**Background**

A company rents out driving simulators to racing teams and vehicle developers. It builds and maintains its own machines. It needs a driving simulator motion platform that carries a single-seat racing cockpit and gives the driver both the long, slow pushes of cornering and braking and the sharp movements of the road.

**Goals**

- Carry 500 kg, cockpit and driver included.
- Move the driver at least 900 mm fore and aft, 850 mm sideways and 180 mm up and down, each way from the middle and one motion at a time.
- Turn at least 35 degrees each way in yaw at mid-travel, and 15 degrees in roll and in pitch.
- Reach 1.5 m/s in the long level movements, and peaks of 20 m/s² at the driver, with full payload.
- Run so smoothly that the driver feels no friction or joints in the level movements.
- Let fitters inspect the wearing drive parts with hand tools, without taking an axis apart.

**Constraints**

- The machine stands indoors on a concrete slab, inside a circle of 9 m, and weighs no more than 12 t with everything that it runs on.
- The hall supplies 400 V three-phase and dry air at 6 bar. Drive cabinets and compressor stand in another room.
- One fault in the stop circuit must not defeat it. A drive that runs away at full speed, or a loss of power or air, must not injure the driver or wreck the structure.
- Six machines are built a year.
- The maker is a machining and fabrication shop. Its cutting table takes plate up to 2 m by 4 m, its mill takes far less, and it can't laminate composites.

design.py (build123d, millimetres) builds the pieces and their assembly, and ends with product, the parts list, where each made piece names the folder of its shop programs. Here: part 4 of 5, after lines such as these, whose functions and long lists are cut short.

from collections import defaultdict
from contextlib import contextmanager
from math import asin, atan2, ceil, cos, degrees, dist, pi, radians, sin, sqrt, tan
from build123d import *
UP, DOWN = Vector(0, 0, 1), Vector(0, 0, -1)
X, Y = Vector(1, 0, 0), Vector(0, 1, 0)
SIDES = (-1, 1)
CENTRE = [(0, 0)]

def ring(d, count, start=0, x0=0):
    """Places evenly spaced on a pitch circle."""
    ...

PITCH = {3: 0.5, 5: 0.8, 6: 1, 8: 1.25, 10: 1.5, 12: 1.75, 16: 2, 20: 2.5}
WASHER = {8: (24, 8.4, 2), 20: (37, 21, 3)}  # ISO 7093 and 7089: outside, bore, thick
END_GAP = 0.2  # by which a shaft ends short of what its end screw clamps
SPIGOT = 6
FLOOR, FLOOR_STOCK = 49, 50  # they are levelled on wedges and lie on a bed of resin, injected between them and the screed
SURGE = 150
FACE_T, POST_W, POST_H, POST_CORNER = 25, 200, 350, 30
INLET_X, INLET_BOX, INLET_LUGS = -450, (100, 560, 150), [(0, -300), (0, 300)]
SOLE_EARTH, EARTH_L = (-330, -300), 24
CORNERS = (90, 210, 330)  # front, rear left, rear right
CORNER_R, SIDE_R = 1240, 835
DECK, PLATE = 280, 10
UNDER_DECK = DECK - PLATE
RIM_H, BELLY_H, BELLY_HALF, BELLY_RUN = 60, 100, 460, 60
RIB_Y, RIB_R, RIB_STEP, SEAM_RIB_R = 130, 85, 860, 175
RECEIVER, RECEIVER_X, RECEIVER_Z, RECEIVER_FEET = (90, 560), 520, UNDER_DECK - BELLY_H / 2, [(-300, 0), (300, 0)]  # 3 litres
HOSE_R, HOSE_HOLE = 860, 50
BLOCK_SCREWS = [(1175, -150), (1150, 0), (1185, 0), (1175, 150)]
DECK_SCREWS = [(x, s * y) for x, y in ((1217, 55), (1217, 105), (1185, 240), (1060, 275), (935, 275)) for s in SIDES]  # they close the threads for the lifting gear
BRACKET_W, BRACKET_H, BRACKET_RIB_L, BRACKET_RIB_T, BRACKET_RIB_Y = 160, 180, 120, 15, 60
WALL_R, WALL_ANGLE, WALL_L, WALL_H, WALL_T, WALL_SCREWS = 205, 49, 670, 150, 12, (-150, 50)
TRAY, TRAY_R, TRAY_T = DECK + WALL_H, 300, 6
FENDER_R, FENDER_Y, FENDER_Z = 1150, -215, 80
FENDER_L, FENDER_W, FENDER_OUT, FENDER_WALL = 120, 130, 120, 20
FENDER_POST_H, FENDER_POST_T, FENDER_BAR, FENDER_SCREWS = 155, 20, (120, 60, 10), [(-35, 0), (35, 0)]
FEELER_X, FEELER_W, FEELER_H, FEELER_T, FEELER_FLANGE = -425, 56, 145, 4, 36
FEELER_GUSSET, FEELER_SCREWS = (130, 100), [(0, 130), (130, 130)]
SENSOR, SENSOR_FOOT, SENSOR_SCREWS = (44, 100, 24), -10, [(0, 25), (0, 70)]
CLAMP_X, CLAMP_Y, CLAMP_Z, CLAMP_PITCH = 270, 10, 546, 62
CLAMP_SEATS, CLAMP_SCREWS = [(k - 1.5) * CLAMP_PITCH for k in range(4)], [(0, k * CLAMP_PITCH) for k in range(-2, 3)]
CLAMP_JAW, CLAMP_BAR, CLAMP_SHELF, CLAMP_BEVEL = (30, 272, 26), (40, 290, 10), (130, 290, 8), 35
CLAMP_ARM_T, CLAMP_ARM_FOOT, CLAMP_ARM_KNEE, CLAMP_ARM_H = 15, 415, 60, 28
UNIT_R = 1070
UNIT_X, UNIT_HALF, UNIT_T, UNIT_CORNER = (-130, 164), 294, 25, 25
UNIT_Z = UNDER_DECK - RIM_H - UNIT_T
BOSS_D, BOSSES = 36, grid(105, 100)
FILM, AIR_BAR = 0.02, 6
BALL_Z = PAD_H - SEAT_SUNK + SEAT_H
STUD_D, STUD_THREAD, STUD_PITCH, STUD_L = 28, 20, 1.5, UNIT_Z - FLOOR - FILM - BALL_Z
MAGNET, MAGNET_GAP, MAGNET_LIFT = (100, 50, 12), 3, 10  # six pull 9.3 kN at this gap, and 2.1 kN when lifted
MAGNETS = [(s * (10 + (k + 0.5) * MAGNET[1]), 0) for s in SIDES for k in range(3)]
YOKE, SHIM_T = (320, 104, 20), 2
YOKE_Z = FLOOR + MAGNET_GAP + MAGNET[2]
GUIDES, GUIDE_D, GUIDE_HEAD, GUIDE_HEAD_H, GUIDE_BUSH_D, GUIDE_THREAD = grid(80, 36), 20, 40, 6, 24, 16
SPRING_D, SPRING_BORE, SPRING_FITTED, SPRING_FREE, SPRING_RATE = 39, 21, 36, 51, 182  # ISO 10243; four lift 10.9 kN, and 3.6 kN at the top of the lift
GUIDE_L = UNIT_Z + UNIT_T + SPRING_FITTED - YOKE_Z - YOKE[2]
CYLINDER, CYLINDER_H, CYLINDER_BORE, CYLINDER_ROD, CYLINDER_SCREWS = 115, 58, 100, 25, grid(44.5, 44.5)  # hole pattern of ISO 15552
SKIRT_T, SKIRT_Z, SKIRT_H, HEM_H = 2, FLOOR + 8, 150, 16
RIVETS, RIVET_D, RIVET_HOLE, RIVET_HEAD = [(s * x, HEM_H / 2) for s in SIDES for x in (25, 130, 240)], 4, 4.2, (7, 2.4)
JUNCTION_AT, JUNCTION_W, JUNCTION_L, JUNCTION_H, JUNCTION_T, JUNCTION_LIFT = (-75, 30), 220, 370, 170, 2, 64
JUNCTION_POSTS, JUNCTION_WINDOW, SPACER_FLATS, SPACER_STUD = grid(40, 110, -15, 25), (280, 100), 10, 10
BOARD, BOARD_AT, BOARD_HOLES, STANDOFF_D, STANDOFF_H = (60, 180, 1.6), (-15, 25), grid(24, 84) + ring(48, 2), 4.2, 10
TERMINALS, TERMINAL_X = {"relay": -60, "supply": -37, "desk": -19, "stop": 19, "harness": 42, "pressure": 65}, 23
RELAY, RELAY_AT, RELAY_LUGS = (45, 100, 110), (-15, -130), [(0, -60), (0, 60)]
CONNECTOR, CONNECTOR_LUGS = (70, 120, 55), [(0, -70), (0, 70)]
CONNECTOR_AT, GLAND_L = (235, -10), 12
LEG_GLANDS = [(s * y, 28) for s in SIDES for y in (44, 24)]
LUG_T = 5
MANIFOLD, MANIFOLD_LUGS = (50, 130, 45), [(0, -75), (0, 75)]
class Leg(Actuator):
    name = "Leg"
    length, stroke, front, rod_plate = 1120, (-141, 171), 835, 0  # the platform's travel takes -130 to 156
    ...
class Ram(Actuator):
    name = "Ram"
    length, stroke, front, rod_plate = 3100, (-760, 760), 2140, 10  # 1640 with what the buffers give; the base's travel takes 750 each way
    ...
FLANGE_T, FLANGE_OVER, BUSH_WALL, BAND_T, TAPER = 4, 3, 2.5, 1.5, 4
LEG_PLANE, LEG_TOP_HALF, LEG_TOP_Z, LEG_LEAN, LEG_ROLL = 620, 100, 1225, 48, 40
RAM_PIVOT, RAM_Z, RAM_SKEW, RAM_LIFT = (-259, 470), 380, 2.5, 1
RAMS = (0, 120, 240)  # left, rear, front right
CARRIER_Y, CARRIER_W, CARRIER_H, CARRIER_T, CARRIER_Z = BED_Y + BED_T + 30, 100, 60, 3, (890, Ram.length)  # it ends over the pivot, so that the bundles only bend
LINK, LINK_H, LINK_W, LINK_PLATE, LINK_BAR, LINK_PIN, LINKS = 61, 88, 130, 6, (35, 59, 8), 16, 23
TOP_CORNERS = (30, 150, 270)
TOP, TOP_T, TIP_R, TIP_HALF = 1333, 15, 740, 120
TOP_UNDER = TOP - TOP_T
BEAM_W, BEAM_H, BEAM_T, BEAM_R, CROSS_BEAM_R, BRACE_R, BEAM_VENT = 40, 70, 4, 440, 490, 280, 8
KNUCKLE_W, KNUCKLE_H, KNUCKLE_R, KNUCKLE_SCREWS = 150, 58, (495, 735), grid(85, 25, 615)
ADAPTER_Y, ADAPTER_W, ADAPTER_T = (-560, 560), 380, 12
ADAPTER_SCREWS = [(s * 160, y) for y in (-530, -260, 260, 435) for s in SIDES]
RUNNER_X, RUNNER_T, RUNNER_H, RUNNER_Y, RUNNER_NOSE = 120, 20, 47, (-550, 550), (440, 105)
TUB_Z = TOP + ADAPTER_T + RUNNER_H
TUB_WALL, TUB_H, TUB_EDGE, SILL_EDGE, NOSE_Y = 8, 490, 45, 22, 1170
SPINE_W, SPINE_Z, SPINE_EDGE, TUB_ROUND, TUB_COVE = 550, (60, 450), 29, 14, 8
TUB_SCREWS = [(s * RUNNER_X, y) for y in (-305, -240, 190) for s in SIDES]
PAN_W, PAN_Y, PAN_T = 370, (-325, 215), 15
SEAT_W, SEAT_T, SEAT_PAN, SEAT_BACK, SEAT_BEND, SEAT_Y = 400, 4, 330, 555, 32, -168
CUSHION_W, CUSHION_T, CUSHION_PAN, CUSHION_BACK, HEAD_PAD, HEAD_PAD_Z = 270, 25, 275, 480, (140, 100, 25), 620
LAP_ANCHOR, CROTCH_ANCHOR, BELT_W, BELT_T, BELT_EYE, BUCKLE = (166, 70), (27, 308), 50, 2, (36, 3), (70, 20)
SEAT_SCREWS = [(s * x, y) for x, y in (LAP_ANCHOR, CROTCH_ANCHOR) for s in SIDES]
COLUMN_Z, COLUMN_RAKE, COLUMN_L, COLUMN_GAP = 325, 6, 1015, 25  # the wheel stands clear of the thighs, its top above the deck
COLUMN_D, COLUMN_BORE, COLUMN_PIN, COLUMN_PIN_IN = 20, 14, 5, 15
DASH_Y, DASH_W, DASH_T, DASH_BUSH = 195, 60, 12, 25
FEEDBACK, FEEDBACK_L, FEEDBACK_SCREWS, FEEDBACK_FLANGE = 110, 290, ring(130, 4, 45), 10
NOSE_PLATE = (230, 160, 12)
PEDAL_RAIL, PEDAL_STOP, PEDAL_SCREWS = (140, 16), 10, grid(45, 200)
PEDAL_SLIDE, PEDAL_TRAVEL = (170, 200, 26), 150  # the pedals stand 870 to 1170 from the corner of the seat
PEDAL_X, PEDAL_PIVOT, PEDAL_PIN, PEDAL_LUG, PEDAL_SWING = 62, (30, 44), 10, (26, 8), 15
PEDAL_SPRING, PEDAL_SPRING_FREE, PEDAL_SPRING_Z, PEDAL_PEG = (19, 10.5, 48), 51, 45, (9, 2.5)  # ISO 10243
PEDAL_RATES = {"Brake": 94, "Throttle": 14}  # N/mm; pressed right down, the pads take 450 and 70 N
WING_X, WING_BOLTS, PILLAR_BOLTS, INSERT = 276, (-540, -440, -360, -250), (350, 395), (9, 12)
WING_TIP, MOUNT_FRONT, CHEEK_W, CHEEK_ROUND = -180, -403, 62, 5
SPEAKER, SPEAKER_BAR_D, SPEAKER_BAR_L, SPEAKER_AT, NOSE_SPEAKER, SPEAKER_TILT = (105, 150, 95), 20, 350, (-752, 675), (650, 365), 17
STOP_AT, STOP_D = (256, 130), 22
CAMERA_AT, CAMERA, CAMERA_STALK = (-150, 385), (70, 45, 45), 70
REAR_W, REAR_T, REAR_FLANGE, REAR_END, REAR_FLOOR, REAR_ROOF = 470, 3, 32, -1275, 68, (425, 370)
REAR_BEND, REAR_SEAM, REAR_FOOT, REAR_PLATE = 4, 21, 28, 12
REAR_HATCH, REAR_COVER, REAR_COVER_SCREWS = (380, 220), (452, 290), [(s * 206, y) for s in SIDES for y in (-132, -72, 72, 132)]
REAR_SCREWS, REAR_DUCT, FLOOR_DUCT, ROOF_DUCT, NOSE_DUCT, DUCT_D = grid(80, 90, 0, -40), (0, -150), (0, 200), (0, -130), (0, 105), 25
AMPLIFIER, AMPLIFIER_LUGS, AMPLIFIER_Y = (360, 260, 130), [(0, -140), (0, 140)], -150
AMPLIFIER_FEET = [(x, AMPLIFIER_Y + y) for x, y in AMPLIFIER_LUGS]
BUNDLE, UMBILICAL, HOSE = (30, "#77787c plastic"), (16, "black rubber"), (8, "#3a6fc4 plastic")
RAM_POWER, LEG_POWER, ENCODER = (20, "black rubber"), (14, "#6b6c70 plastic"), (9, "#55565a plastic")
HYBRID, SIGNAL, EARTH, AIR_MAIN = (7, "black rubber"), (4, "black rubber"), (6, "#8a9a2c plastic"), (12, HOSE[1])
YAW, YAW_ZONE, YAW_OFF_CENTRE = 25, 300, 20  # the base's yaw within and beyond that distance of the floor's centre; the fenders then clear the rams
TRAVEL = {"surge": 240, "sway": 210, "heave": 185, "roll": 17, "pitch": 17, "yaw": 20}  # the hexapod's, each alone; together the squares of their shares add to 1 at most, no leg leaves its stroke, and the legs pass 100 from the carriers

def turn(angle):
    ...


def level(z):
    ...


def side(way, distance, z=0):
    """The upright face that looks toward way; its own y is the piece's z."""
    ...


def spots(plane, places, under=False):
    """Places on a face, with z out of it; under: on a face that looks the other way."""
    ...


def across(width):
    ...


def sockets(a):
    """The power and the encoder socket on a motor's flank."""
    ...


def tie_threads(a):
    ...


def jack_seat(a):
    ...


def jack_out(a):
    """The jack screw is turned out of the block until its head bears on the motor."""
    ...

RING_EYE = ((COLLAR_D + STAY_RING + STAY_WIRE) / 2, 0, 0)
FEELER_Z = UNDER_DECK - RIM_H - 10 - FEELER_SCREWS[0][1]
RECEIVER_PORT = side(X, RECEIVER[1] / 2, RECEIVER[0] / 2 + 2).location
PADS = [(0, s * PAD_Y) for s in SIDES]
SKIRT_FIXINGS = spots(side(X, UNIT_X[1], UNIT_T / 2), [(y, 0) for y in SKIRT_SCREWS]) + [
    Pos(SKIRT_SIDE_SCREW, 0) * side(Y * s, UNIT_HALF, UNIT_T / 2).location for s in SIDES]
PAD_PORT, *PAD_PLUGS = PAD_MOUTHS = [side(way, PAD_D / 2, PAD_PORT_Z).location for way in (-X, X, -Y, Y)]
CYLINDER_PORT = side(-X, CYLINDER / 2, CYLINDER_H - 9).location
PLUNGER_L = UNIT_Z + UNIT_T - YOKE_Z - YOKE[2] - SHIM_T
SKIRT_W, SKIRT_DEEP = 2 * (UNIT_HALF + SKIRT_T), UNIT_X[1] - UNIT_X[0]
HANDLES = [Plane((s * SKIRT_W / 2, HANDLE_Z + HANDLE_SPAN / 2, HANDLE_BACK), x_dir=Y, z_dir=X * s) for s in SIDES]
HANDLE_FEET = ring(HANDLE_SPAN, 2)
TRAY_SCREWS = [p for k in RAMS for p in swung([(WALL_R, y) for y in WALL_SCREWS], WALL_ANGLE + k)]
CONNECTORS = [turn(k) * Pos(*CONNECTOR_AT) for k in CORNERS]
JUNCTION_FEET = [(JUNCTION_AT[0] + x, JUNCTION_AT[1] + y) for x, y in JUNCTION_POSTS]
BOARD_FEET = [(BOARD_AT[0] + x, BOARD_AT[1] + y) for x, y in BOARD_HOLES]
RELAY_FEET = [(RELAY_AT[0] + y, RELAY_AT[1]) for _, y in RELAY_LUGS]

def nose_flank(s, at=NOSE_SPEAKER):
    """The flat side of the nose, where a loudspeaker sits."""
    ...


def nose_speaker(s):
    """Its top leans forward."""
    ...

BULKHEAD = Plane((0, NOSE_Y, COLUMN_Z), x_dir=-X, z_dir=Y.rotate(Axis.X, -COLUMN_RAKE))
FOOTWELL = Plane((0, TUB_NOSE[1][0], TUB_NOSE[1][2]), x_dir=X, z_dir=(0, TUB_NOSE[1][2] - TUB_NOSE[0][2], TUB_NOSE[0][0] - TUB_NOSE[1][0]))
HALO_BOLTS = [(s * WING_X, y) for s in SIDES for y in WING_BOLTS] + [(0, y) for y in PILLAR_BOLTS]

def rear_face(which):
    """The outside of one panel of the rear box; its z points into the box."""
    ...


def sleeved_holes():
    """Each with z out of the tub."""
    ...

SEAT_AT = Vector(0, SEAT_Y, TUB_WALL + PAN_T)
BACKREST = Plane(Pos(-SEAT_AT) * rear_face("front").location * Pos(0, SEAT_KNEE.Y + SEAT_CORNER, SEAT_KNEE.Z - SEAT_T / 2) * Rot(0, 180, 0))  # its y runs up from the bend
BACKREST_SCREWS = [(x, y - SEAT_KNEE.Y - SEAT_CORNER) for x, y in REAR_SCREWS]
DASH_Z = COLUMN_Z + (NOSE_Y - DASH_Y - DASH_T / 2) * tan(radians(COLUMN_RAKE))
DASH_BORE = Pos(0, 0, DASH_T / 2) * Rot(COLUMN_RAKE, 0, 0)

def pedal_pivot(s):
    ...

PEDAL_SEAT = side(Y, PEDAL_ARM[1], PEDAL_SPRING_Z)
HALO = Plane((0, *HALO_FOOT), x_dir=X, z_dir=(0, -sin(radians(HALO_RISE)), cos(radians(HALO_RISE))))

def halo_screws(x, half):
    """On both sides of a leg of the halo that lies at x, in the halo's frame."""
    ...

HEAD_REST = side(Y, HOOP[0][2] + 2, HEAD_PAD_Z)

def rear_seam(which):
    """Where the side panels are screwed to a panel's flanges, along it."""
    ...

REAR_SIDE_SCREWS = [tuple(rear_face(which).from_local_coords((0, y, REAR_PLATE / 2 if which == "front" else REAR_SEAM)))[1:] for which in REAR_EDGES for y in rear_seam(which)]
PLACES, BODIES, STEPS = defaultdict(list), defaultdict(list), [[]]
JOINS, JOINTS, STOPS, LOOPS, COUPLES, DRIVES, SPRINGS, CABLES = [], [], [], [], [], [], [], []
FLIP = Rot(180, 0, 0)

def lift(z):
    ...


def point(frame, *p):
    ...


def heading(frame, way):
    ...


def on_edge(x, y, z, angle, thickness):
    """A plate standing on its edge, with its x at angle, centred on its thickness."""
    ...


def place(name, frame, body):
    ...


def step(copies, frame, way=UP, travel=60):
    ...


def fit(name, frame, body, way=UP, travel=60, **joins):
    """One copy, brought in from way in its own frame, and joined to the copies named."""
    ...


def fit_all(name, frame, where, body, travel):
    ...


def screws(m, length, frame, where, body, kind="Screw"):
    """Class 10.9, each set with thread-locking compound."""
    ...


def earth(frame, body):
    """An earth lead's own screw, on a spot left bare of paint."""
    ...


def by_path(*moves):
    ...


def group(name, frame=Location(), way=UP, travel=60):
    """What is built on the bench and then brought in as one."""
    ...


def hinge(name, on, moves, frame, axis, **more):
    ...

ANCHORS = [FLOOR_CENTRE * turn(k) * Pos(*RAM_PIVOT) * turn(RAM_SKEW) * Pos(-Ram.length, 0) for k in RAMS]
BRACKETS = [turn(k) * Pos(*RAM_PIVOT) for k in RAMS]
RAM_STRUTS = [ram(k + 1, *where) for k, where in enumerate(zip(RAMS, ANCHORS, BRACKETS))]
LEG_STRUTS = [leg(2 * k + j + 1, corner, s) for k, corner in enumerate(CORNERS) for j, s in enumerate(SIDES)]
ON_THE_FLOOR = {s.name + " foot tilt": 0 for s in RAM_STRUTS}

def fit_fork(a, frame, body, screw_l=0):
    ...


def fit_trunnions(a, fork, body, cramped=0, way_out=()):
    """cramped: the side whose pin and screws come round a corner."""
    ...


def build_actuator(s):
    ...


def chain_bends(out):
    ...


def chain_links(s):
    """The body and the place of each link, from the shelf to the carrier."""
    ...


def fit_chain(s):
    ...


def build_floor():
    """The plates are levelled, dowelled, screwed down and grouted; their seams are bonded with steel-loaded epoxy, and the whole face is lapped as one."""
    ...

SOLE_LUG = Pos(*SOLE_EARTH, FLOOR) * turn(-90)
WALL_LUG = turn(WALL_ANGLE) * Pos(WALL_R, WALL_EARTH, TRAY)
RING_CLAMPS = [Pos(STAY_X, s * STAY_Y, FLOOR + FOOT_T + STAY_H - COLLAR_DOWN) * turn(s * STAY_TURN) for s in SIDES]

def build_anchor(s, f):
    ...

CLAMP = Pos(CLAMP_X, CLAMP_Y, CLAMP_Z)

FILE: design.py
def weld_base():
    decks, ribs = [], {}
    for corner in CORNERS:
        decks.append(fit("Deck", turn(corner) * lift(UNDER_DECK), "base", weld=decks[:]))
    for corner, deck, neighbour in zip(CORNERS, decks, decks[1:] + decks[:1]):
        f = turn(corner)
        for spot in spots(level(UNDER_DECK - RIM_H), BOSSES):
            fit("Pad boss", f * Pos(UNIT_R, 0) * spot, "base", DOWN, weld=[deck])
        ribs[deck] = [fit("Rib", f * on_edge(0, s * RIB_Y, UNDER_DECK, 0, PLATE), "base", -Y, 120, weld=[deck]) for s in SIDES]
        fit("Seam rib", f * on_edge(0, 0, UNDER_DECK, 60, PLATE), "base", -Y, 120, weld=[deck, neighbour])
        fit("Corner rim", f * on_edge(CORNER_R - PLATE / 2, 0, UNDER_DECK, 90, PLATE), "base", -Y, 120, weld=[deck])
        fit("Side rim", f * turn(60) * on_edge(SIDE_R - PLATE / 2, 0, UNDER_DECK, 90, PLATE), "base", -Y, 120, weld=[deck, neighbour])
    for s, bracket, angle, deck in zip(RAM_STRUTS, BRACKETS, RAMS, decks):
        face = fit("Bracket plate", s.head * FLIP * lift(-Ram.reach - FACE_T) * turn(-90), "base", Y, weld=[deck])
        for j in SIDES:
            fit("Bracket rib", bracket * on_edge(Ram.reach + FACE_T, j * BRACKET_RIB_Y, DECK, 0, BRACKET_RIB_T), "base", Y, 200, weld=[deck, face])
            fit("Cross rib", turn(angle) * on_edge(0, RAM_PIVOT[1] + j * BRACKET_RIB_Y, UNDER_DECK, 0, PLATE), "base", -Y, 120, weld=[deck, *ribs[deck]])
        if s.chain:
            arm = fit("Clamp arm", bracket * on_edge(0, CLAMP_Y + CLAMP_SEATS[1], 0, 0, CLAMP_ARM_T), "base", Y, weld=[face])
            fit("Clamp bar", bracket * CLAMP * lift(-CLAMP_JAW[2] - CLAMP_BAR[2]), "base", weld=[arm])
        fit("Centre wall", turn(angle + WALL_ANGLE) * on_edge(WALL_R, 0, DECK, 90, WALL_T), "base", Y, 200, weld=[deck])


def pad_frames(corner):
    return [turn(corner) * Pos(UNIT_R + x, y, FLOOR + FILM) for x, y in PADS]


def build_pad_unit(number, corner):
    f, magnets, top = turn(corner) * Pos(UNIT_R, 0), f"magnets {number}", UNIT_Z + UNIT_T
    with group(f"pad unit {number}", f, DOWN, 80):
        carrier = fit("Pad plate", f * lift(UNIT_Z), "base")
        for spot in spots(level(UNIT_Z), GUIDES):
            fit("Guide bush", f * spot, "base", press=[carrier])
        cylinder = [place("Magnet cylinder", f * lift(top), "base"), place("Magnet piston", f * lift(top), magnets)]
        step(cylinder, f, UP, PLUNGER_L + 10)
        screws(10, 40, f, spots(level(UNIT_Z), CYLINDER_SCREWS, under=True), "base")
        fit("Air fitting", f * lift(top) * CYLINDER_PORT, "base")
        fit("Gap shim", f * lift(YOKE_Z + YOKE[2]), magnets, DOWN)
        with group(magnets, f, DOWN):
            yoke = fit("Magnet plate", f * lift(YOKE_Z), magnets)
            for spot in spots(level(YOKE_Z - MAGNET[2]), MAGNETS):  # their poles alternate
                fit("Magnet", f * spot, magnets, DOWN, glue=[yoke])
        screws(12, 40, f, spots(level(YOKE_Z), CENTRE, under=True), magnets)
        for x, y in GUIDES:
            spring = fit("Lift spring", f * Pos(x, y, top), "base")
            SPRINGS.append({"copy": spring, "from": ["base", point(f, x, y, top)], "to": [magnets, point(f, x, y, top + SPRING_FITTED)]})
        fit_all("Guide pin", f, spots(level(YOKE_Z + YOKE[2]), GUIDES), magnets, GUIDE_L + 30)
        for j, pad in enumerate(pad_frames(corner)):
            body, ball = f"pad {2 * number + j - 1}", pad * lift(BALL_Z)
            with group(body, f, DOWN):
                disc = fit("Air pad", pad, body)
                fit("Pad seat", ball, body, glue=[disc])  # a press fit would dish the face
                fit("Ball stud", ball, "base")
                fit("Seat cap", ball, body, UP, STUD_L + 50)
                fit("Stud nut", ball * lift(STUD_L) * FLIP, "base", DOWN)
                fit("Air fitting", pad * PAD_PORT, body)
                for mouth in PAD_PLUGS:
                    fit("Gallery plug", pad * mouth, body, UP, 15)
            JOINTS.append({"name": body, "type": "ball", "on": "base", "moves": body, "at": point(ball), "axis": UP, "range": [-1, 1], "slack": True})  # the tilt that a floor asks for, less than the ball allows
    screws(12, 45, f, spots(level(UNIT_Z), BOSSES, under=True), "base")
    JOINTS.append({"name": magnets, "type": "slide", "on": "base", "moves": magnets, "at": point(f, 0, 0, top), "axis": UP, "range": [0, MAGNET_LIFT]})
    force = round(AIR_BAR / 10 * pi * CYLINDER_BORE ** 2 / 4)  # downward only; the springs outdo the magnets by 3.3 kN at most
    DRIVES.append({"joint": magnets, "by": cylinder, "rated": force, "peak": force, "speed": 100})


def sensor_frame(corner):
    return turn(corner + 60) * side(X, SIDE_R - PLATE, FEELER_Z).location * Pos(FEELER_X, 0)


def receiver_frame(corner):
    return turn(corner) * Pos(RECEIVER_X, 0) * side(-Y, RIB_Y + PLATE / 2, RECEIVER_Z).location


def fit_corner(number, corner):
    f = turn(corner)
    skirt = f * Plane((UNIT_R + UNIT_X[1] + SKIRT_T, 0, SKIRT_Z), x_dir=-Y, z_dir=-X).location
    with group(f"skirt {number}", f, X, SKIRT_DEEP + 10):
        fit("Skirt", skirt, "base")
        fit("Skirt strip", skirt * lift(-SKIRT_T), "base", -Y)
        fit_all("Rivet", skirt, spots(level(-SKIRT_T), RIVETS, under=True), "base", 15)
        for handle in HANDLES:
            fit("Handle", skirt * handle.location, "base")
            screws(5, 10, skirt, spots(handle.offset(-SKIRT_T), HANDLE_FEET, under=True), "base", "Button screw")
    for spot in SKIRT_FIXINGS:
        screws(6, 12, f * Pos(UNIT_R, 0, UNIT_Z), [spot * lift(SKIRT_T)], "base", "Button screw")
    fit("Large grommet", f * Pos(HOSE_R, 0, DECK), "base", UP, 20, press=[f"Deck-{number}"])
    receiver = receiver_frame(corner)
    fit("Air receiver", receiver, "base", -Y, 120)
    screws(8, 20, receiver, spots(level(LUG_T), RECEIVER_FEET), "base")
    fit("Air fitting", receiver * RECEIVER_PORT, "base", UP, 15)
    fender = fender_frame(corner)
    fit("Fender", fender, "base")
    fit("Fender bar", fender * lift(FENDER_WALL), "base", X, FENDER_L + 10)
    screws(8, 50, fender, spots(level(FENDER_WALL + FENDER_BAR[2]), FENDER_SCREWS), "base")
    sensor = sensor_frame(corner)
    fit("Sensor bracket", sensor * Rot(0, 180, 0), "base", -Y)
    screws(6, 12, sensor, spots(level(-FEELER_T), FEELER_SCREWS, under=True), "base", "Button screw")
    fit("Gap sensor", sensor, "base")
    screws(5, 30, sensor, spots(level(SENSOR[2]), SENSOR_SCREWS), "base")


def fender_frame(corner):
    return turn(corner) * Pos(FENDER_R, 0) * side(-Y, -FENDER_Y + FENDER_POST_T / 2, DECK + FENDER_Z).location


JUNCTION = Pos(*JUNCTION_AT, TRAY + TRAY_T + JUNCTION_LIFT)
BOARD_FRAME = JUNCTION * Pos(*BOARD_AT, STANDOFF_H)
RELAY_FRAME = JUNCTION * Pos(*RELAY_AT, JUNCTION_T)


def build_boxes():
    top = lift(TRAY + TRAY_T)
    with group("boxes"):
        fit("Tray", lift(TRAY), "base")
        for name, frame, lugs in [("Air manifold", Location(), MANIFOLD_LUGS), *(("Connector box", c, CONNECTOR_LUGS) for c in CONNECTORS)]:
            fit(name, top * frame, "base")
            screws(5, 12, top * frame, spots(level(LUG_T), lugs), "base")
    screws(6, 20, top, spots(level(0), TRAY_SCREWS), "base")
    for angle in RAMS:
        earth(turn(angle) * WALL_LUG, "base")
    fit_all("Box spacer", top, spots(level(0), JUNCTION_FEET), "base", 30)
    with group("junction box"):
        box = fit("Junction box", JUNCTION, "base")
        for spot in spots(level(0), BOARD_FEET):
            fit("Standoff", JUNCTION * spot, "base", DOWN, press=[box])
        fit("Interlock board", BOARD_FRAME, "base", UP, JUNCTION_H)
        screws(3, 6, BOARD_FRAME, spots(level(BOARD[2]), BOARD_HOLES), "base")
        for spot in spots(level(0), RELAY_FEET, under=True):
            fit("Clinch nut M5", JUNCTION * spot, "base", UP, 10, press=[box])
        fit("Safety relay", RELAY_FRAME * turn(90), "base", UP, JUNCTION_H)
        screws(5, 10, JUNCTION, spots(level(JUNCTION_T + LUG_T), RELAY_FEET), "base")
    fit_all("Box post", JUNCTION, spots(level(JUNCTION_T), JUNCTION_POSTS), "base", JUNCTION_H)
    fit("Junction lid", JUNCTION * lift(JUNCTION_H) * turn(90) * FLIP, "base", DOWN, JUNCTION_H)
    screws(6, 12, JUNCTION, spots(level(JUNCTION_H), JUNCTION_POSTS), "base", "Button screw")


def fit_cable_clamp(frame):
    fit("Clamp jaw", frame * FLIP, "base", DOWN)
    fit("Clamp jaw", frame, "base")
    fit("Clamp shelf", frame * lift(CLAMP_JAW[2]), "base")
    screws(6, 70, frame, spots(level(CLAMP_JAW[2] + CLAMP_SHELF[2]), CLAMP_SCREWS), "base")


def build_base():
    with group("base"):
        weld_base()
        for k, corner in enumerate(CORNERS):
            fit("Fender post", fender_frame(corner) * lift(-FENDER_POST_T), "base", Y, weld=[f"Deck-{k + 1}"])
        for k, corner in enumerate(CORNERS):
            fit("Joint block", turn(corner) * lift(DECK), "base", UP, 160)
            screws(12, 35, turn(corner), spots(level(UNDER_DECK), BLOCK_SCREWS, under=True), "base")
            screws(8, 20, turn(corner), spots(level(DECK), DECK_SCREWS), "base", "Button screw")
            build_pad_unit(k + 1, corner)
            fit_corner(k + 1, corner)
        for s in LEG_STRUTS:
            fit_fork(Leg, s.foot, "base")
        for s, bracket in zip(RAM_STRUTS, BRACKETS):
            fit_fork(Ram, s.head * FLIP, "base")
            if s.chain:
                fit_cable_clamp(bracket * CLAMP)
        build_boxes()


# ---------------------------------------------------------------- Top frame and cockpit
def build_top_frame():
    with group("top frame", travel=150):
        deck = fit("Top plate", lift(TOP_UNDER), "top")
        for name, r, offset, way in (("Side beam", BEAM_R, 60, 0), ("Corner beam", CROSS_BEAM_R, 0, 0), ("Brace", BRACE_R, 0, 180)):
            for corner in TOP_CORNERS:
                fit(name, turn(corner + offset) * Pos(r - BEAM_W / 2, 0, TOP_UNDER - BEAM_H / 2) * turn(way), "top", DOWN, 80, weld=[deck])
        JOINS.extend([f"{name}-{k + 1}", f"Side beam-{(k - j) % 3 + 1}", "weld"] for name in ("Corner beam", "Brace") for k in range(3) for j in (0, 1))
        for corner in TOP_CORNERS:
            fit("Knuckle", turn(corner) * lift(TOP_UNDER), "top", DOWN, 80)
            screws(10, 35, turn(corner), spots(level(TOP), KNUCKLE_SCREWS), "top", "Sunk screw")
        for s in LEG_STRUTS:
            fit_fork(Leg, s.head * FLIP, "top")


TUB = lift(TUB_Z)
NOSE = TUB * BULKHEAD.location
SEAT, PEDALS = TUB * Pos(SEAT_AT), TUB * FOOTWELL.offset(TUB_WALL).location
REAR_FLOOR_FRAME = TUB * rear_face("floor").location


def fit_washered_screws(where, *way_out):
    """Through the tub's wall; way_out: how those on its inside come in by the opening."""
    path = heading(where[0], UP * 25), *way_out
    fit_all("Large washer M8", TUB, where, "top", 15)
    by_path(*path)
    screws(8, 20, TUB, [spot * lift(WASHER[8][2]) for spot in where], "top", "Button screw")
    by_path(*path)


def hinge_pedal(name, pivot, pedal, box):
    body, seat = name.lower(), pivot * PEDAL_SEAT.location
    hinge(body, "pedals", body, pivot, -X, range=[0, PEDAL_SWING])
    STOPS.extend({"joint": body, "at": end, "between": [pedal, box]} for end in (0, PEDAL_SWING))
    spring = fit(f"{name} spring", seat, "pedals", X, 40)
    SPRINGS.append({"copy": spring, "from": ["pedals", point(seat, 0, 0, PEDAL_SPRING[2])], "to": [body, point(seat)]})

def build_pedals():
    with group("pedal set"):
        pair = [place("Pedal rail", PEDALS, "top"), place("Pedal box", PEDALS, "pedals")]
        pedals = [place("Pedal", PEDALS * pedal_pivot(s), name.lower()) for s, name in zip(SIDES, PEDAL_RATES)]
        step(pair + pedals, PEDALS)
        for s, name, pedal in zip(SIDES, PEDAL_RATES, pedals):
            hinge_pedal(name, PEDALS * pedal_pivot(s), pedal, pair[1])
    by_path([0, 0, 10], [0, -FOOTWELL.origin.Y - PEDAL_TRAVEL, 0], [0, 0, TUB_H])
    fit_washered_screws(spots(FOOTWELL, PEDAL_SCREWS, under=True))
    JOINTS.append({"name": "pedals", "type": "slide", "on": "top", "moves": "pedals", "at": point(PEDALS, 0, 0, PEDAL_RAIL[1]), "axis": heading(PEDALS, Y),
                   "range": [-PEDAL_TRAVEL, PEDAL_TRAVEL], "holds_by": pair})
    STOPS.extend({"joint": "pedals", "at": s * PEDAL_TRAVEL, "between": pair} for s in SIDES)


def build_seat():
    with group("seat", travel=TUB_H + 60):
        shell = fit("Seat", SEAT, "top")
        for s in SIDES:
            fit("Seat side", SEAT * on_edge(s * (SEAT_W + SEAT_T) / 2, 0, 0, 90, SEAT_T), "top", UP * s, weld=[shell])
    screws(8, 20, SEAT, spots(BACKREST, BACKREST_SCREWS[:2]), "top", "Button screw")
    fit("Seat pad", SEAT, "top", glue=[shell])
    fit("Harness", SEAT, "top")
    screws(8, 20, SEAT, spots(level(SEAT_T + BELT_EYE[1]), SEAT_SCREWS), "top", "Button screw")
    screws(8, 20, SEAT, spots(BACKREST.offset(BELT_EYE[1]), BACKREST_SCREWS[2:]), "top", "Button screw")


def build_controls():
    pan = TUB * lift(TUB_WALL)
    stand = TUB * side(Y, DASH_Y, DASH_Z).location
    with group("floor pan", travel=TUB_H + 20):
        floor = fit("Floor pan", pan, "top")
        upright = fit("Column stand", stand, "top", Y, weld=[floor])
        fit("Column bush", stand * DASH_BORE * lift(-DASH_T / 2), "top", press=[upright])
    screws(8, 35, pan, spots(level(PAN_T), TUB_SCREWS), "top")
    build_seat()
    column = NOSE * lift(-COLUMN_GAP - COLUMN_L)
    with group("steering", NOSE, UP, COLUMN_L + 60):
        motor = [place("Steering motor", NOSE, "top"), place("Steering rotor", NOSE, "steering")]
        step(motor, NOSE)
        tube = fit("Steering column", column, "steering", DOWN)
        fit("Column pin", column * side(X, -COLUMN_D / 2, COLUMN_L - COLUMN_PIN_IN).location, "steering", press=[tube])
    screws(8, 30, NOSE, spots(level(FEEDBACK_FLANGE), FEEDBACK_SCREWS), "top")
    fit("Steering wheel", column, "steering", DOWN, 40)
    fit("Column pin", column * side(X, -COLUMN_D / 2, COLUMN_PIN_IN).location, "steering", UP, 30, press=[tube])
    hinge("steering", "top", "steering", NOSE, UP, range=[-180, 180])
    DRIVES.append({"joint": "steering", "by": motor, "rated": 8, "peak": 24, "speed": 1500})


def fit_rear_panel(which, duct=None, nuts=()):
    """A panel with the nuts in its flanges and its web, and the grommet in its cable hole."""
    frame = TUB * rear_face(which).location
    panel = fit(f"Rear box {which}", frame, "top")
    for s in SIDES:
        for spot in spots(side(X * s, REAR_W / 2 - REAR_T, REAR_SEAM), [(y, 0) for y in rear_seam(which)], under=True):
            fit("Clinch nut M5", frame * spot, "top", UP, 10, press=[panel])
    for spot in nuts:
        fit("Clinch nut M5", frame * spot, "top", UP, 10, press=[panel])
    if duct:
        fit("Small grommet", frame * Pos(*duct) * FLIP, "top", UP, 20, press=[panel])


def build_rear_box():
    fit("Rear box front", TUB * rear_face("front").location, "top")
    screws(8, 35, TUB, spots(rear_face("front").offset(REAR_PLATE), REAR_SCREWS), "top")
    fit_all("Seat post", TUB, spots(rear_face("front").offset(-TUB_WALL), REAR_SCREWS, under=True), "top", 700)
    right, left = (TUB * Plane.YZ.offset(x).location for x in (REAR_W / 2, -REAR_W / 2 - REAR_T))
    fit("Rear box side", right, "top")
    with group("rear box floor", TUB, -X, REAR_W):
        fit_rear_panel("floor", FLOOR_DUCT, spots(level(0), AMPLIFIER_FEET, under=True))
        fit("Cockpit unit", REAR_FLOOR_FRAME * Pos(0, AMPLIFIER_Y, REAR_T), "top")
        screws(5, 10, REAR_FLOOR_FRAME, spots(level(REAR_T + LUG_T), AMPLIFIER_FEET), "top")
    with group("rear box end", TUB, -X, REAR_W):
        fit_rear_panel("end", nuts=spots(level(REAR_T), REAR_COVER_SCREWS))
    with group("rear box roof", TUB, -X, REAR_W):
        fit_rear_panel("roof", ROOF_DUCT)
    screws(5, 12, right, spots(level(REAR_T), REAR_SIDE_SCREWS), "top", "Button screw")
    fit("Rear box side", left, "top", DOWN)
    screws(5, 12, left, spots(level(0), REAR_SIDE_SCREWS, under=True), "top", "Button screw")
    cover = TUB * rear_face("end").location * FLIP
    fit("Rear box cover", cover, "top")
    screws(5, 12, cover, spots(level(REAR_T), REAR_COVER_SCREWS), "top", "Button screw")


def build_cockpit():
    with group("adapter"):
        adapter = fit("Adapter plate", lift(TOP), "top")
        for s in SIDES:
            fit("Runner", on_edge(s * RUNNER_X, 0, TOP + ADAPTER_T, 90, RUNNER_T), "top", Y, weld=[adapter])
    screws(12, 25, lift(TOP), spots(level(ADAPTER_T), ADAPTER_SCREWS), "top")
    with group("tub", travel=120):
        tub = fit("Tub", TUB, "top")
        for spot in sleeved_holes():
            fit("Tub sleeve", TUB * spot * lift(-TUB_WALL), "top", UP, 15, press=[tub])
    fit("Nose plate", NOSE * lift(-TUB_WALL - NOSE_PLATE[2]), "top")
    by_path([0, -NOSE_Y, 0], [0, 0, TUB_H])
    for s in SIDES:
        fit("Speaker", TUB * nose_speaker(s), "top")
        fit_washered_screws(spots(nose_flank(s).offset(-TUB_WALL), CENTRE, under=True), [0, -NOSE_SPEAKER[0], 0], [0, 0, TUB_H])
    fit("Stop button", TUB * Pos(*STOP_AT, TUB_H), "top")
    fit("Stop button nut", TUB * Pos(*STOP_AT, TUB_H - TUB_WALL) * FLIP, "top")
    by_path([0, 0, -60], [-STOP_AT[0], 0, 0], [0, 0, TUB_H])
    build_pedals()
    build_rear_box()
    build_controls()
    fit("Edge trim", TUB, "top", glue=[tub])
    STEPS[-1][-1] = {"put": STEPS[-1][-1]["put"], "in_place": "opened"}
    with group("halo"):
        tube, feet = fit("Halo", TUB * HALO.location, "top"), []
        for s in SIDES:
            front = fit("Headrest wing", TUB * Pos(s * WING_X, 0, TUB_H), "top", -HALO.y_dir, 500, glue=[tube])
            feet += [fit("Halo mount", TUB * Pos(s * WING_X, 0, TUB_H), "top", -HALO.y_dir, 300, glue=[tube, front]), front]
            fit("Shoulder fairing", TUB * Pos(s * WING_X, 0, TUB_H), "top", -Y, glue=[feet[-2]])
            for where in halo_screws(s * WING_X, CHEEK_W / 2):
                screws(5, 12, TUB * HALO.location, where, "top", "Button screw")
        feet.append(fit("Halo pillar", TUB * lift(TUB_H), "top", DOWN, glue=[tube]))
        for k, spot in enumerate(spots(level(TUB_H), HALO_BOLTS, under=True)):
            fit("Insert M8x12", TUB * spot, "top", UP, 20, press=[feet[k // 2]])
    for x, along, inward in ((-WING_X, 160, 100), (WING_X, 160, -100), (0, -125, 100)):
        fit_washered_screws(spots(level(TUB_H - TUB_WALL), [bolt for bolt in HALO_BOLTS if bolt[0] == x], under=True), [0, along, 0], [inward, 0, 0], [0, 0, TUB_H])
    plinth = fit("Hoop plinth", TUB * lift(SPINE_Z[1]), "top", glue=[tub])
    with group("roll hoop"):
        fin = fit("Roll hoop", TUB * lift(SPINE_Z[1]), "top")
        bar = TUB * Pos(0, *SPEAKER_AT)
        fit("Speaker bar", bar * side(X, 0).location, "top", UP, SPEAKER_BAR_L, glue=[fin])
        for s in SIDES:
            fit("Speaker", bar * side(X * s, SPEAKER_BAR_L / 2).location, "top")
    JOINS.append([fin, plinth, "glue"])
    fit("Head pad", TUB * HEAD_REST.location, "top", glue=[fin])
    fit("Driver camera", TUB * Pos(*CAMERA_AT, TUB_H), "top", glue=[tub])


def build_machine():
    build_floor()
    for s, anchor in zip(RAM_STRUTS, ANCHORS):
        build_anchor(s, anchor)
    build_base()
    for s in RAM_STRUTS:
        with group(s.name, travel=250):
            build_actuator(s)
        fit_trunnions(Ram, s.foot, "floor")
        fit_trunnions(Ram, s.head * FLIP, "base")
        if s.chain:
            fit_chain(s)
    for s in LEG_STRUTS:
        with group(s.name, s.frame, UP, 100):
            build_actuator(s)
        past_fender = [*heading(s.frame, UP * Leg.length / 3)[:2], 0]
        fit_trunnions(Leg, s.foot, "base", s.hand, (past_fender, heading(s.head, Y * s.hand * (SIDE_R - LEG_PLANE))))
    build_top_frame()
    for s in LEG_STRUTS:
        fit_trunnions(Leg, s.head * FLIP, "top", s.hand, ([0, 0, -BEAM_H / 2], heading(s.head, -Y * s.hand * 2 * CORNER_R)))
    build_cockpit()


def from_the_floor_up(body="floor"):
    return [j for joint in JOINTS if joint["on"] == body for j in (joint, *from_the_floor_up(joint["moves"]))]


# ---------------------------------------------------------------- A lap
def lap(t):
    """The driver's controls and the two stages at t, from 0 to 1: pull away, turn left, brake, turn right, with crests and dips."""
    phase, swell = 2 * pi * t, min(1, 2 * sin(pi * t) ** 2)
    base = Pos(swell * (600 * sin(2 * phase) - 90), swell * (540 * sin(phase) - SURGE)) * turn(0.9 * YAW_OFF_CENTRE * swell * sin(phase))
    shares = {"heave": -0.6 * cos(2 * phase), "pitch": 0.25 * sin(phase), "roll": -0.5 * sin(2 * phase), "yaw": 0.2 * sin(2 * phase)}
    heave, *tilts = (swell * share * TRAVEL[axis] for axis, share in shares.items())
    top = lift(LEG_TOP_Z + heave) * Rot(*tilts) * lift(-LEG_TOP_Z)
    move = {"steering": round(-110 * swell * sin(2 * phase), 1), **ON_THE_FLOOR}
    move |= {name.lower(): round(PEDAL_SWING * swell * max(0, s * cos(phase)), 1) for s, name in zip(SIDES, PEDAL_RATES)}
    for s in RAM_STRUTS + LEG_STRUTS:
        move[s.slide] = round((((base if s.a is Ram else top) * s.head).position - s.foot.position).length - s.length, 1)
        if s.chain:
            bends = zip(chain_bends(s.out + move[s.slide]), chain_bends(s.out))
            move |= {f"{s.name} link {k + 1}": round(now - drawn, 2) for k, (now, drawn) in enumerate(bends) if k % (LINKS // 2) and k < LINKS}
    return move


# ---------------------------------------------------------------- Cables and hoses
def way(body, frame, *stations):
    """Points that a cable passes, each with its direction there, in a frame of one body."""
    return [(body, Vector(point(frame, *at)), Vector(heading(frame, Vector(along))).normalized()) for at, along in stations]


def abreast(stations, x, y=0):
    """The same way for a cable that runs beside the others."""
    shifted, sideways = [], UP.cross(stations[0][2])
    for body, at, along in stations:
        sideways = (sideways - along * sideways.dot(along)).normalized()
        shifted.append((body, at + sideways * x + along.cross(sideways) * y, along))
    return shifted


def cable(kind, *ways):
    CABLES.append({"d": kind[0], "finish": kind[1], "through": [[body, point(Pos(at)), point(Pos(along))] for stations in ways for body, at, along in stations]})


def into_plug(s, k):
    """The straight run by which a lead enters a motor's plug."""
    return way(s.barrel, s.motor * sockets(s.a)[k], ((0, -s.a.plug_l - s.a.plug_run, s.a.plug_h), Y), ((0, -s.a.plug_l, s.a.plug_h), Y))


def into_switch(s, k):
    """Along the barrel from the bearing block, and round into a limit switch."""
    a, aside = s.a, 14 + 5 * k
    tip, z = -a.bore / 2 - 0.3 - a.switch_l, a.barrel_z + a.switches[k]
    along = [((*a.switch_lead, clip), UP) for clip in (a.barrel_z + 110, z - 110)] * k
    return way(s.barrel, s.frame, ((-a.back - 10, -aside, a.barrel_z - 10), UP), *along, ((tip - 18, -6, z - 20), UP), ((tip + 2, 0, z), X))


def into_lug(body, frame):
    return way(body, frame, ((0, -EARTH_L, 4.5), Y))


def wire_ram(s, anchor):
    def from_inlet(y):
        return way("floor", anchor, ((INLET_X + INLET_BOX[0] / 2, y, FLOOR + 100), X))

    cable(EARTH, way("floor", anchor, ((INLET_X, -INLET_BOX[1] / 2, FLOOR + 50), -Y)), into_lug("floor", anchor * SOLE_LUG))
    for k, kind in enumerate((RAM_POWER, ENCODER)):
        y = (255 - 35 * k) * (1 if s.chain else -1)
        cable(kind, from_inlet(y), way("floor", anchor, ((-110, 1.9 * y, 130), (1, 0, 0.1))), into_plug(s, k))
        under = [((-125, -150, 250 + 8 * k), (0, 1, 0.3))] if s.chain else []
        cable(SIGNAL, from_inlet(-118 - 8 * k), way("floor", anchor, ((110, -118 - 8 * k, 100), X)), way(s.barrel, s.frame, *under), into_switch(s, k))


def wire_chain(s, anchor, angle):
    """Two sleeved bundles hang from the stays, climb to the chain, and run through it, the carrier and the clamp to two connector boxes."""
    near = [((-150, -240, 320), (0.1, 0, 1)), ((-120, -183, 506), (0.05, 1, 1)), ((-105, 146, 697), (0, 1, 0.45)), ((-60, 470, 815), (0.3, 1, 0))]
    far = [((115, -250, 380), (-0.1, 0, 1)), ((105, -150, 620), (0, 0.6, 1)), ((105, 146, 800), (0, 1, 0.15)), ((60, 470, 820), (-0.3, 1, 0))]
    end, high = CONNECTOR[1] / 2, TRAY + TRAY_T + 32
    first = way("base", turn(angle) * CONNECTORS[0], ((130, -220, high + 10), -X), ((0, -end, high), Y))
    second = way("base", turn(angle) * CONNECTORS[2], ((-50, 440, high - 40), (0.5, -0.9, 0)), ((0, end, high), -Y))
    for j, hanging, landing, ring_clamp, seat in zip(SIDES, (near, far), (first, second), RING_CLAMPS, CLAMP_SEATS[1:]):
        x = j * (BUNDLE[0] / 2 + 0.5)
        stay = way("floor", anchor, ((INLET_X + INLET_BOX[0] / 2, j * 165, FLOOR + 100), X), ((-120, j * 165, FLOOR + 105), X), (point(ring_clamp, *RING_EYE), (1, -0.2 * j, 0)))
        links = [station for body, frame in chain_links(s) for station in way(body, frame, ((LINK / 2, x, -21 * (body == s.rod) + 0.5), X))]
        carrier = way(s.rod, s.frame * lift(s.out), *(((x, CARRIER_Y + CARRIER_H - 20, z), UP) for z in CARRIER_Z))
        clamp = way("base", turn(angle) * Pos(*RAM_PIVOT) * CLAMP, *(((at, seat, 0), X) for at in across(CLAMP_BAR[0])))
        cable(BUNDLE, stay, way(s.barrel, s.frame, *hanging), links[:-3], links[-1:], carrier, clamp, landing)


def wire_leg(s, corner):
    def slack(y):
        """Along the deck, and up in a wide loop between the two transfer cases, one lead behind the other."""
        return way("base", turn(corner), ((530, 0.6 * y, 440), (1, 0, -0.4)), ((760, y, DECK + 14), X), ((1120 - 2 * abs(y), y / 3, 470), (0.2, 0.2 * s.hand, 1)))

    box = turn(corner) * Pos(*CONNECTOR_AT, TRAY + TRAY_T)
    for k, kind in enumerate((LEG_POWER, ENCODER)):
        y, z = LEG_GLANDS[k + 2 if s.hand > 0 else 1 - k]
        cable(kind, way("base", box, ((CONNECTOR[0] / 2 + GLAND_L, y, z), X)), slack(y + 16 * s.hand), into_plug(s, k))
        under = way(s.barrel, s.frame, ((-130 - 6 * k, -16, 130), (0.7, 0, 1)))
        cable(SIGNAL, way("base", box, ((CONNECTOR[0] / 2, y, 10), X)), slack(s.hand * (85 + 6 * k))[:2], under, into_switch(s, k))


def pipe_corner(corner):
    """Two pads, the magnet cylinder, a receiver and the gap sensor are reached through one hole in the deck."""
    f, high = turn(corner), TRAY + TRAY_T + 20
    over_deck = way("base", f, ((640, -60, 320), (1, 0.6, 0)), ((HOSE_R - 60, 0, 345), X), ((HOSE_R, 0, DECK), DOWN))
    from_manifold = way("base", f * turn(-40), ((MANIFOLD[0] / 2 / abs(cos(radians(corner - 40))) - 8, 0, high), X), ((TRAY_R + 50, 0, high), X))
    for j, pad in zip(SIDES, pad_frames(corner)):
        cable(HOSE, abreast(from_manifold + over_deck, 10 * j), way("base", f, ((HOSE_R, j * 90, 110), (0, j, -0.7))), way("base", pad * PAD_PORT, ((0, 0, 18), DOWN)))
    cable(HOSE, from_manifold, over_deck, way("base", f, ((HOSE_R + 50, 0, 222), X)), way("base", f * Pos(UNIT_R, 0, UNIT_Z + UNIT_T) * CYLINDER_PORT, ((0, 0, 18), DOWN)))
    under_rib = way("base", f, ((HOSE_R + 25, -50, 175), (0.3, -1, -0.6)), ((HOSE_R + 55, -RIB_Y, 170), (0.1, -1, 0.3)))
    cable(HOSE, abreast(from_manifold + over_deck, 0, 11), under_rib, way("base", receiver_frame(corner) * RECEIVER_PORT, ((0, 0, 18), DOWN)))
    under_deck = way("base", f, ((HOSE_R - 25, 90, 150), Y), ((HOSE_R, 400, 145), Y))
    cable(SIGNAL, way("base", f * Pos(*CONNECTOR_AT, high), ((CONNECTOR[0] / 2, 0, 0), X), ((180, 0, -5), X)), abreast(over_deck, 0, -12), under_deck,
          way("base", sensor_frame(corner), ((-SENSOR[0] / 2, SENSOR_SCREWS[1][1] + 10, SENSOR[2] / 2), X)))


def wire_board():
    high = TRAY + TRAY_T

    def out_of_the_box(y):
        return way("base", BOARD_FRAME, ((JUNCTION_W / 2 - BOARD_AT[0], y, 45), X), ((175, y, -10), DOWN))

    def to_connector(y):
        return way("base", lift(high) * CONNECTORS[2], ((-CONNECTOR[0] / 2, y, 35), X))

    for name, y in TERMINALS.items():
        onward = {"relay": way("base", RELAY_FRAME, ((RELAY[1] / 2 + 35, 55, 22), -Y), ((RELAY[1] / 2, 10, 25), -X)),
                  "pressure": out_of_the_box(y) + way("base", lift(high), ((MANIFOLD[0] / 2, 50, 30), -X))}
        cable(SIGNAL, way("base", BOARD_FRAME, ((TERMINAL_X + 5, y, 7), X)), onward.get(name, out_of_the_box(y) + to_connector(y / 2 + 25)))
    cable(SIGNAL, way("base", RELAY_FRAME, ((RELAY[1] / 2, 10, 60), X)), out_of_the_box(RELAY_AT[1] - BOARD_AT[1] + 10), to_connector(-45))
    for box, angle in zip(CONNECTORS, RAMS):
        cable(EARTH, way("base", lift(high) * box, ((25, CONNECTOR[1] / 2, 30), Y)), into_lug("base", turn(angle) * WALL_LUG))
    cable(AIR_MAIN, way("base", lift(high) * CONNECTORS[2], ((-CONNECTOR[0] / 2, -30, 20), -X)), way("base", lift(high), ((MANIFOLD[0] / 2, -30, 20), -X)))


def wire_cockpit():
    def from_unit(x):
        return way("top", REAR_FLOOR_FRAME, ((x, AMPLIFIER_Y + AMPLIFIER[1] / 2, 90), Y))

    cable(UMBILICAL, from_unit(0), way("top", REAR_FLOOR_FRAME, ((*FLOOR_DUCT, 15), DOWN), ((*FLOOR_DUCT, -8), DOWN)), way("top", lift(TOP), ((0, -600, 60), Y), ((0, -410, 0), DOWN), ((0, -410, -300), DOWN)),
          way("base", lift(DECK), ((20, -560, 280), DOWN), ((170, -500, 30), (1, 0.8, 0)), ((370, -290, 150), (0, 1, 0.7))),
          way("base", lift(TRAY + TRAY_T) * CONNECTORS[2], ((CONNECTOR[0] / 2, 0, 42), -X)))
    duct = way("top", TUB * rear_face("front").location, ((*REAR_DUCT, 15), DOWN), ((*REAR_DUCT, -20), DOWN))
    duct += way("top", TUB, ((110, -440, 160), (1, 0.8, 0)), ((245, -320, 160), Y))
    forward = way("top", TUB, ((235, 200, 200), Y), ((110, 700, 440), (-0.2, 1, 0.1))) + way("top", NOSE, ((*NOSE_DUCT, -60), UP), ((*NOSE_DUCT, 10), UP))
    to_buckle = ((SEAT_W / 2 + 20, SEAT_PAN + 10, 60), Y), ((SEAT_W / 2 - 40, SEAT_PAN, 50), -Y), ((BUCKLE[0] / 2, LAP_ANCHOR[1], SEAT_T + CUSHION_T + 12), -X)
    ends = [(HYBRID, 4, way("top", NOSE, ((0, NOSE_DUCT[1], FEEDBACK_L - 90), UP), ((0, FEEDBACK / 2, FEEDBACK_L - 40), -Y))),
            (SIGNAL, 1, way("top", PEDALS, ((135, -200, 90), Y)) + way("pedals", PEDALS, ((PEDAL_X + 45, PEDAL_PIVOT[0], 60), Y), ((PEDAL_X + PEDAL_LUG[0] / 2, PEDAL_SLIDE[1] / 2 - 6, 50), -X))),
            (SIGNAL, 0, way("top", SEAT, *to_buckle)),
            (SIGNAL, 0, way("top", TUB, ((*STOP_AT, TUB_H - 40), UP))),
            (SIGNAL, 4, way("top", TUB, ((-10, NOSE_Y + 55, 460), UP), ((-20, NOSE_Y + 10, 486), -Y), ((CAMERA_AT[0], CAMERA_AT[1] + 22, TUB_H + 4), -Y)))]
    for j in SIDES:
        round_nose = way("top", TUB, ((j * 90, NOSE_Y + 50, 420), X * j), ((j * 162, NOSE_Y - 50, 350), (0.1 * j, -1, -0.3)))
        ends.append((SIGNAL, 4, round_nose + way("top", TUB * nose_speaker(j), ((j * SPEAKER[0] / 2, -50, 16), -X * j))))
        behind_hoop = way("top", TUB * rear_face("roof").location, ((ROOF_DUCT[0] + 5 * j, ROOF_DUCT[1], 0), DOWN))
        cable(SIGNAL, from_unit(-60 + 10 * j), behind_hoop, way("top", TUB * Pos(0, *SPEAKER_AT), ((j * 100, -85, -90), (0.7 * j, 0.7, 1)), ((j * SPEAKER_BAR_L / 2, -30, -40), X * j)))
    for k, ((kind, shared, end), spot) in enumerate(zip(ends, ring(0.6 * DUCT_D, len(ends)))):
        cable(kind, from_unit(40 + 15 * k), abreast(duct + forward[:shared], *spot), end)


def lay_cables():
    for s, anchor, angle in zip(RAM_STRUTS, ANCHORS, RAMS):
        wire_ram(s, anchor)
        if s.chain:
            wire_chain(s, anchor, angle)
    for k, s in enumerate(LEG_STRUTS):
        wire_leg(s, CORNERS[k // 2])
    for corner in CORNERS:
        pipe_corner(corner)
    wire_board()
    wire_cockpit()


# ================================================================ What is made and what is bought
ALU, SHEET_ALU, STEEL, MILD = "aluminium 6061-T6", "aluminium 5052-H32", "structural steel S355", "mild steel S235"
PAINT, SATIN, MATT, BLACKENED = "#2b2c31 paint", "#222327 paint", "#34353a paint", "blackened steel"


def made(material, finish, *names, **more):
    return {name: {"folder": name.lower().replace(" ", "_"), "material": material, "finish": finish, **more} for name in names}


def bought(what, finish, material, grams=None, threads=None):
    return {key: value for key, value in dict(bought=what, finish=finish, material=material, grams=grams, threads=threads).items() if value}


def threads(male, d, pitch, where, length):
    return [{"male": male, "d": d, "pitch": pitch, "from": point(spot), "to": point(spot, 0, 0, -length)} for spot in where]


def actuator_pieces(a, motor_grams, buffer_grams):
    n, screw_end = a.name, a.pulley_z + END_GAP - a.bearing_z
    motor = f"AC servo motor 400 V, {a.motor} flange with slotted holes, {a.rated} N m rated, {a.peak} N m peak, {a.rpm} rpm, with 24 V brake of {a.brake} N m and multi-turn absolute safety encoder"
    screw = f"ground ball screw {a.screw} x {a.lead} with preloaded flanged nut; ends and flange ground to order"
    bearing = f"sealed double-row angular-contact screw support bearing ZKLN {a.journal}{a.bearing}, {a.journal} x {a.bearing} x {a.bearing_w}"
    socket_threads = [thread for spot, size in zip(sockets(a), (a.power_socket, a.socket)) for thread in threads(True, *size, [spot * lift(a.socket_h)], a.socket_h)]
    pulleys = {n: a.teeth, f"{n} motor": a.motor_teeth}

    def end_thread(z):
        return threads(False, a.end_screw, PITCH[a.end_screw], [lift(z) * FLIP], a.end_screw_l)

    def timing_pulley(whose):
        """A ram's motor pulley has a thin rim round its taper bush, and is of steel."""
        kind, metal = ("steel", "steel") if whose == "Ram motor" else ("hard-anodised", "aluminium")
        return bought(f"{kind} timing pulley HTD {pulleys[whose]}-8M-{a.belt_w}, for taper bush {a.taper_size}", metal, metal)

    return {
        **made("alloy steel 42CrMo4", BLACKENED, f"{n} fork", f"{n} cross"),
        **made("case-hardening steel 16MnCr5", BLACKENED, f"{n} trunnion"),
        **made(ALU, SATIN, f"{n} case", f"{n} lid", f"{n} nose"),
        **made(ALU, SATIN, f"{n} bearing block", threads=threads(False, a.tie, PITCH[a.tie], tie_threads(a), a.tie_thread)
               + threads(False, a.jack, PITCH[a.jack], [jack_seat(a)], a.jack_l - jack_out(a) + a.belt_set + 2)),
        **made(*((ALU, SATIN) if a is Leg else (STEEL, PAINT)), f"{n} barrel"),
        **made("steel C45", BLACKENED, f"{n} bearing cap", f"{n} piston", f"{n} rod plug"),
        **made(MILD, "zinc steel", f"{n} tip washer", *(f"{whose} belt flange" for whose in pulleys)),
        **made("phosphor bronze", "bronze", f"{n} tip bush"),
        **made("rubber NBR", "black rubber", f"{n} bumper"),
        **made(STEEL, "chrome", f"{n} rod"),
        f"{n} motor": bought(motor, "black paint", "steel", 0.75 * motor_grams, socket_threads),
        f"{n} rotor": bought(motor, "steel", "steel", 0.25 * motor_grams, end_thread(screw_end + SPIGOT)),
        f"{n} ball screw": bought(screw, "steel", "steel", None, threads(True, a.journal, 1.5, [lift(2)], SPIGOT + a.collar + 2)
                                  + end_thread(screw_end) + threads(False, a.tip_screw, PITCH[a.tip_screw], [lift(a.tip_seat - a.bearing_z + a.tip_w - END_GAP)], a.tip_screw_l)),
        f"{n} ball nut": bought(screw, "steel", "steel"),
        f"{n} inner ring": bought(bearing, "steel", "steel"),
        f"{n} outer ring": bought(bearing, "steel", "steel"),
        f"{n} tip bearing": {"bought": f"BEARING {a.tip_bearing}"},
        f"{n} locknut": bought(f"precision locknut M{a.journal} x 1.5 with locking pins", BLACKENED, "steel", None, threads(False, a.journal, 1.5, [lift(a.locknut_w)], a.locknut_w)),
        f"{n} needle bearing": bought(f"drawn-cup needle roller bearing with thrust collar {a.pin} x {a.cup} x {a.cup_l + a.thrust_t}", "steel", "steel"),  # HK cup and thrust washer as one
        f"{n} key": bought(f"parallel key DIN 6885 A {a.key} x {a.key_h} x {a.key_l}", "steel", "steel"),
        **{f"{whose} pulley": timing_pulley(whose) for whose in pulleys},
        f"{n} taper bush": bought(f"slit taper-lock clamping bush {a.taper_size}, bore {a.shaft} with keyway, with its set screws", BLACKENED, "steel"),
        f"{n} rod pin": bought(f"parallel grooved pin DIN 1473, {a.rod_pin} x {a.rod_pin_l}", "steel", "steel"),
        f"{n} buffer": bought(f"wound aluminium honeycomb energy absorber, pre-crushed, {a.neck} x {a.buffer_bore} x {a.buffer_l}, {a.buffer_kn} kN", "aluminium", "aluminium", buffer_grams),
        f"{n} belt": bought(f"carbon-corded toothed belt HTD {a.belt_l}-8M-{a.belt_w}", "black rubber", "rubber"),
        f"{n} wear band": bought(f"fabric-reinforced piston guide strip {a.band_w} x {BAND_T}", "#b98a4a plastic", "phenolic laminate") | {"flexible": True},
        f"{n} rod bush": bought(f"PTFE-lined bronze bush {a.rod} x {a.rod + 2 * BUSH_WALL:g} x {a.bush_l}", "bronze", "bronze"),
        f"{n} wiper": bought(f"metal-cased rod wiper {a.rod} x {a.wiper} x {a.wiper_t}", "black rubber", "rubber NBR"),
        f"{n} tie rod": {"bought": f"ROD M{a.tie}x{a.tie_l}"},
    }

def fasteners():
    standards = {"Screw": "ISO4762", "Button screw": "ISO7380", "Sunk screw": "ISO10642", "Nut": "ISO4032", "Clinch nut": "CLINCH",
                 "Hexagon screw": "ISO4017", "Washer": "ISO7089", "Insert": "INSERT"}
    return {name: {"bought": f"{standards[kind]} {size}"} for name in PLACES for kind, _, size in [name.rpartition(" ")] if kind in standards}
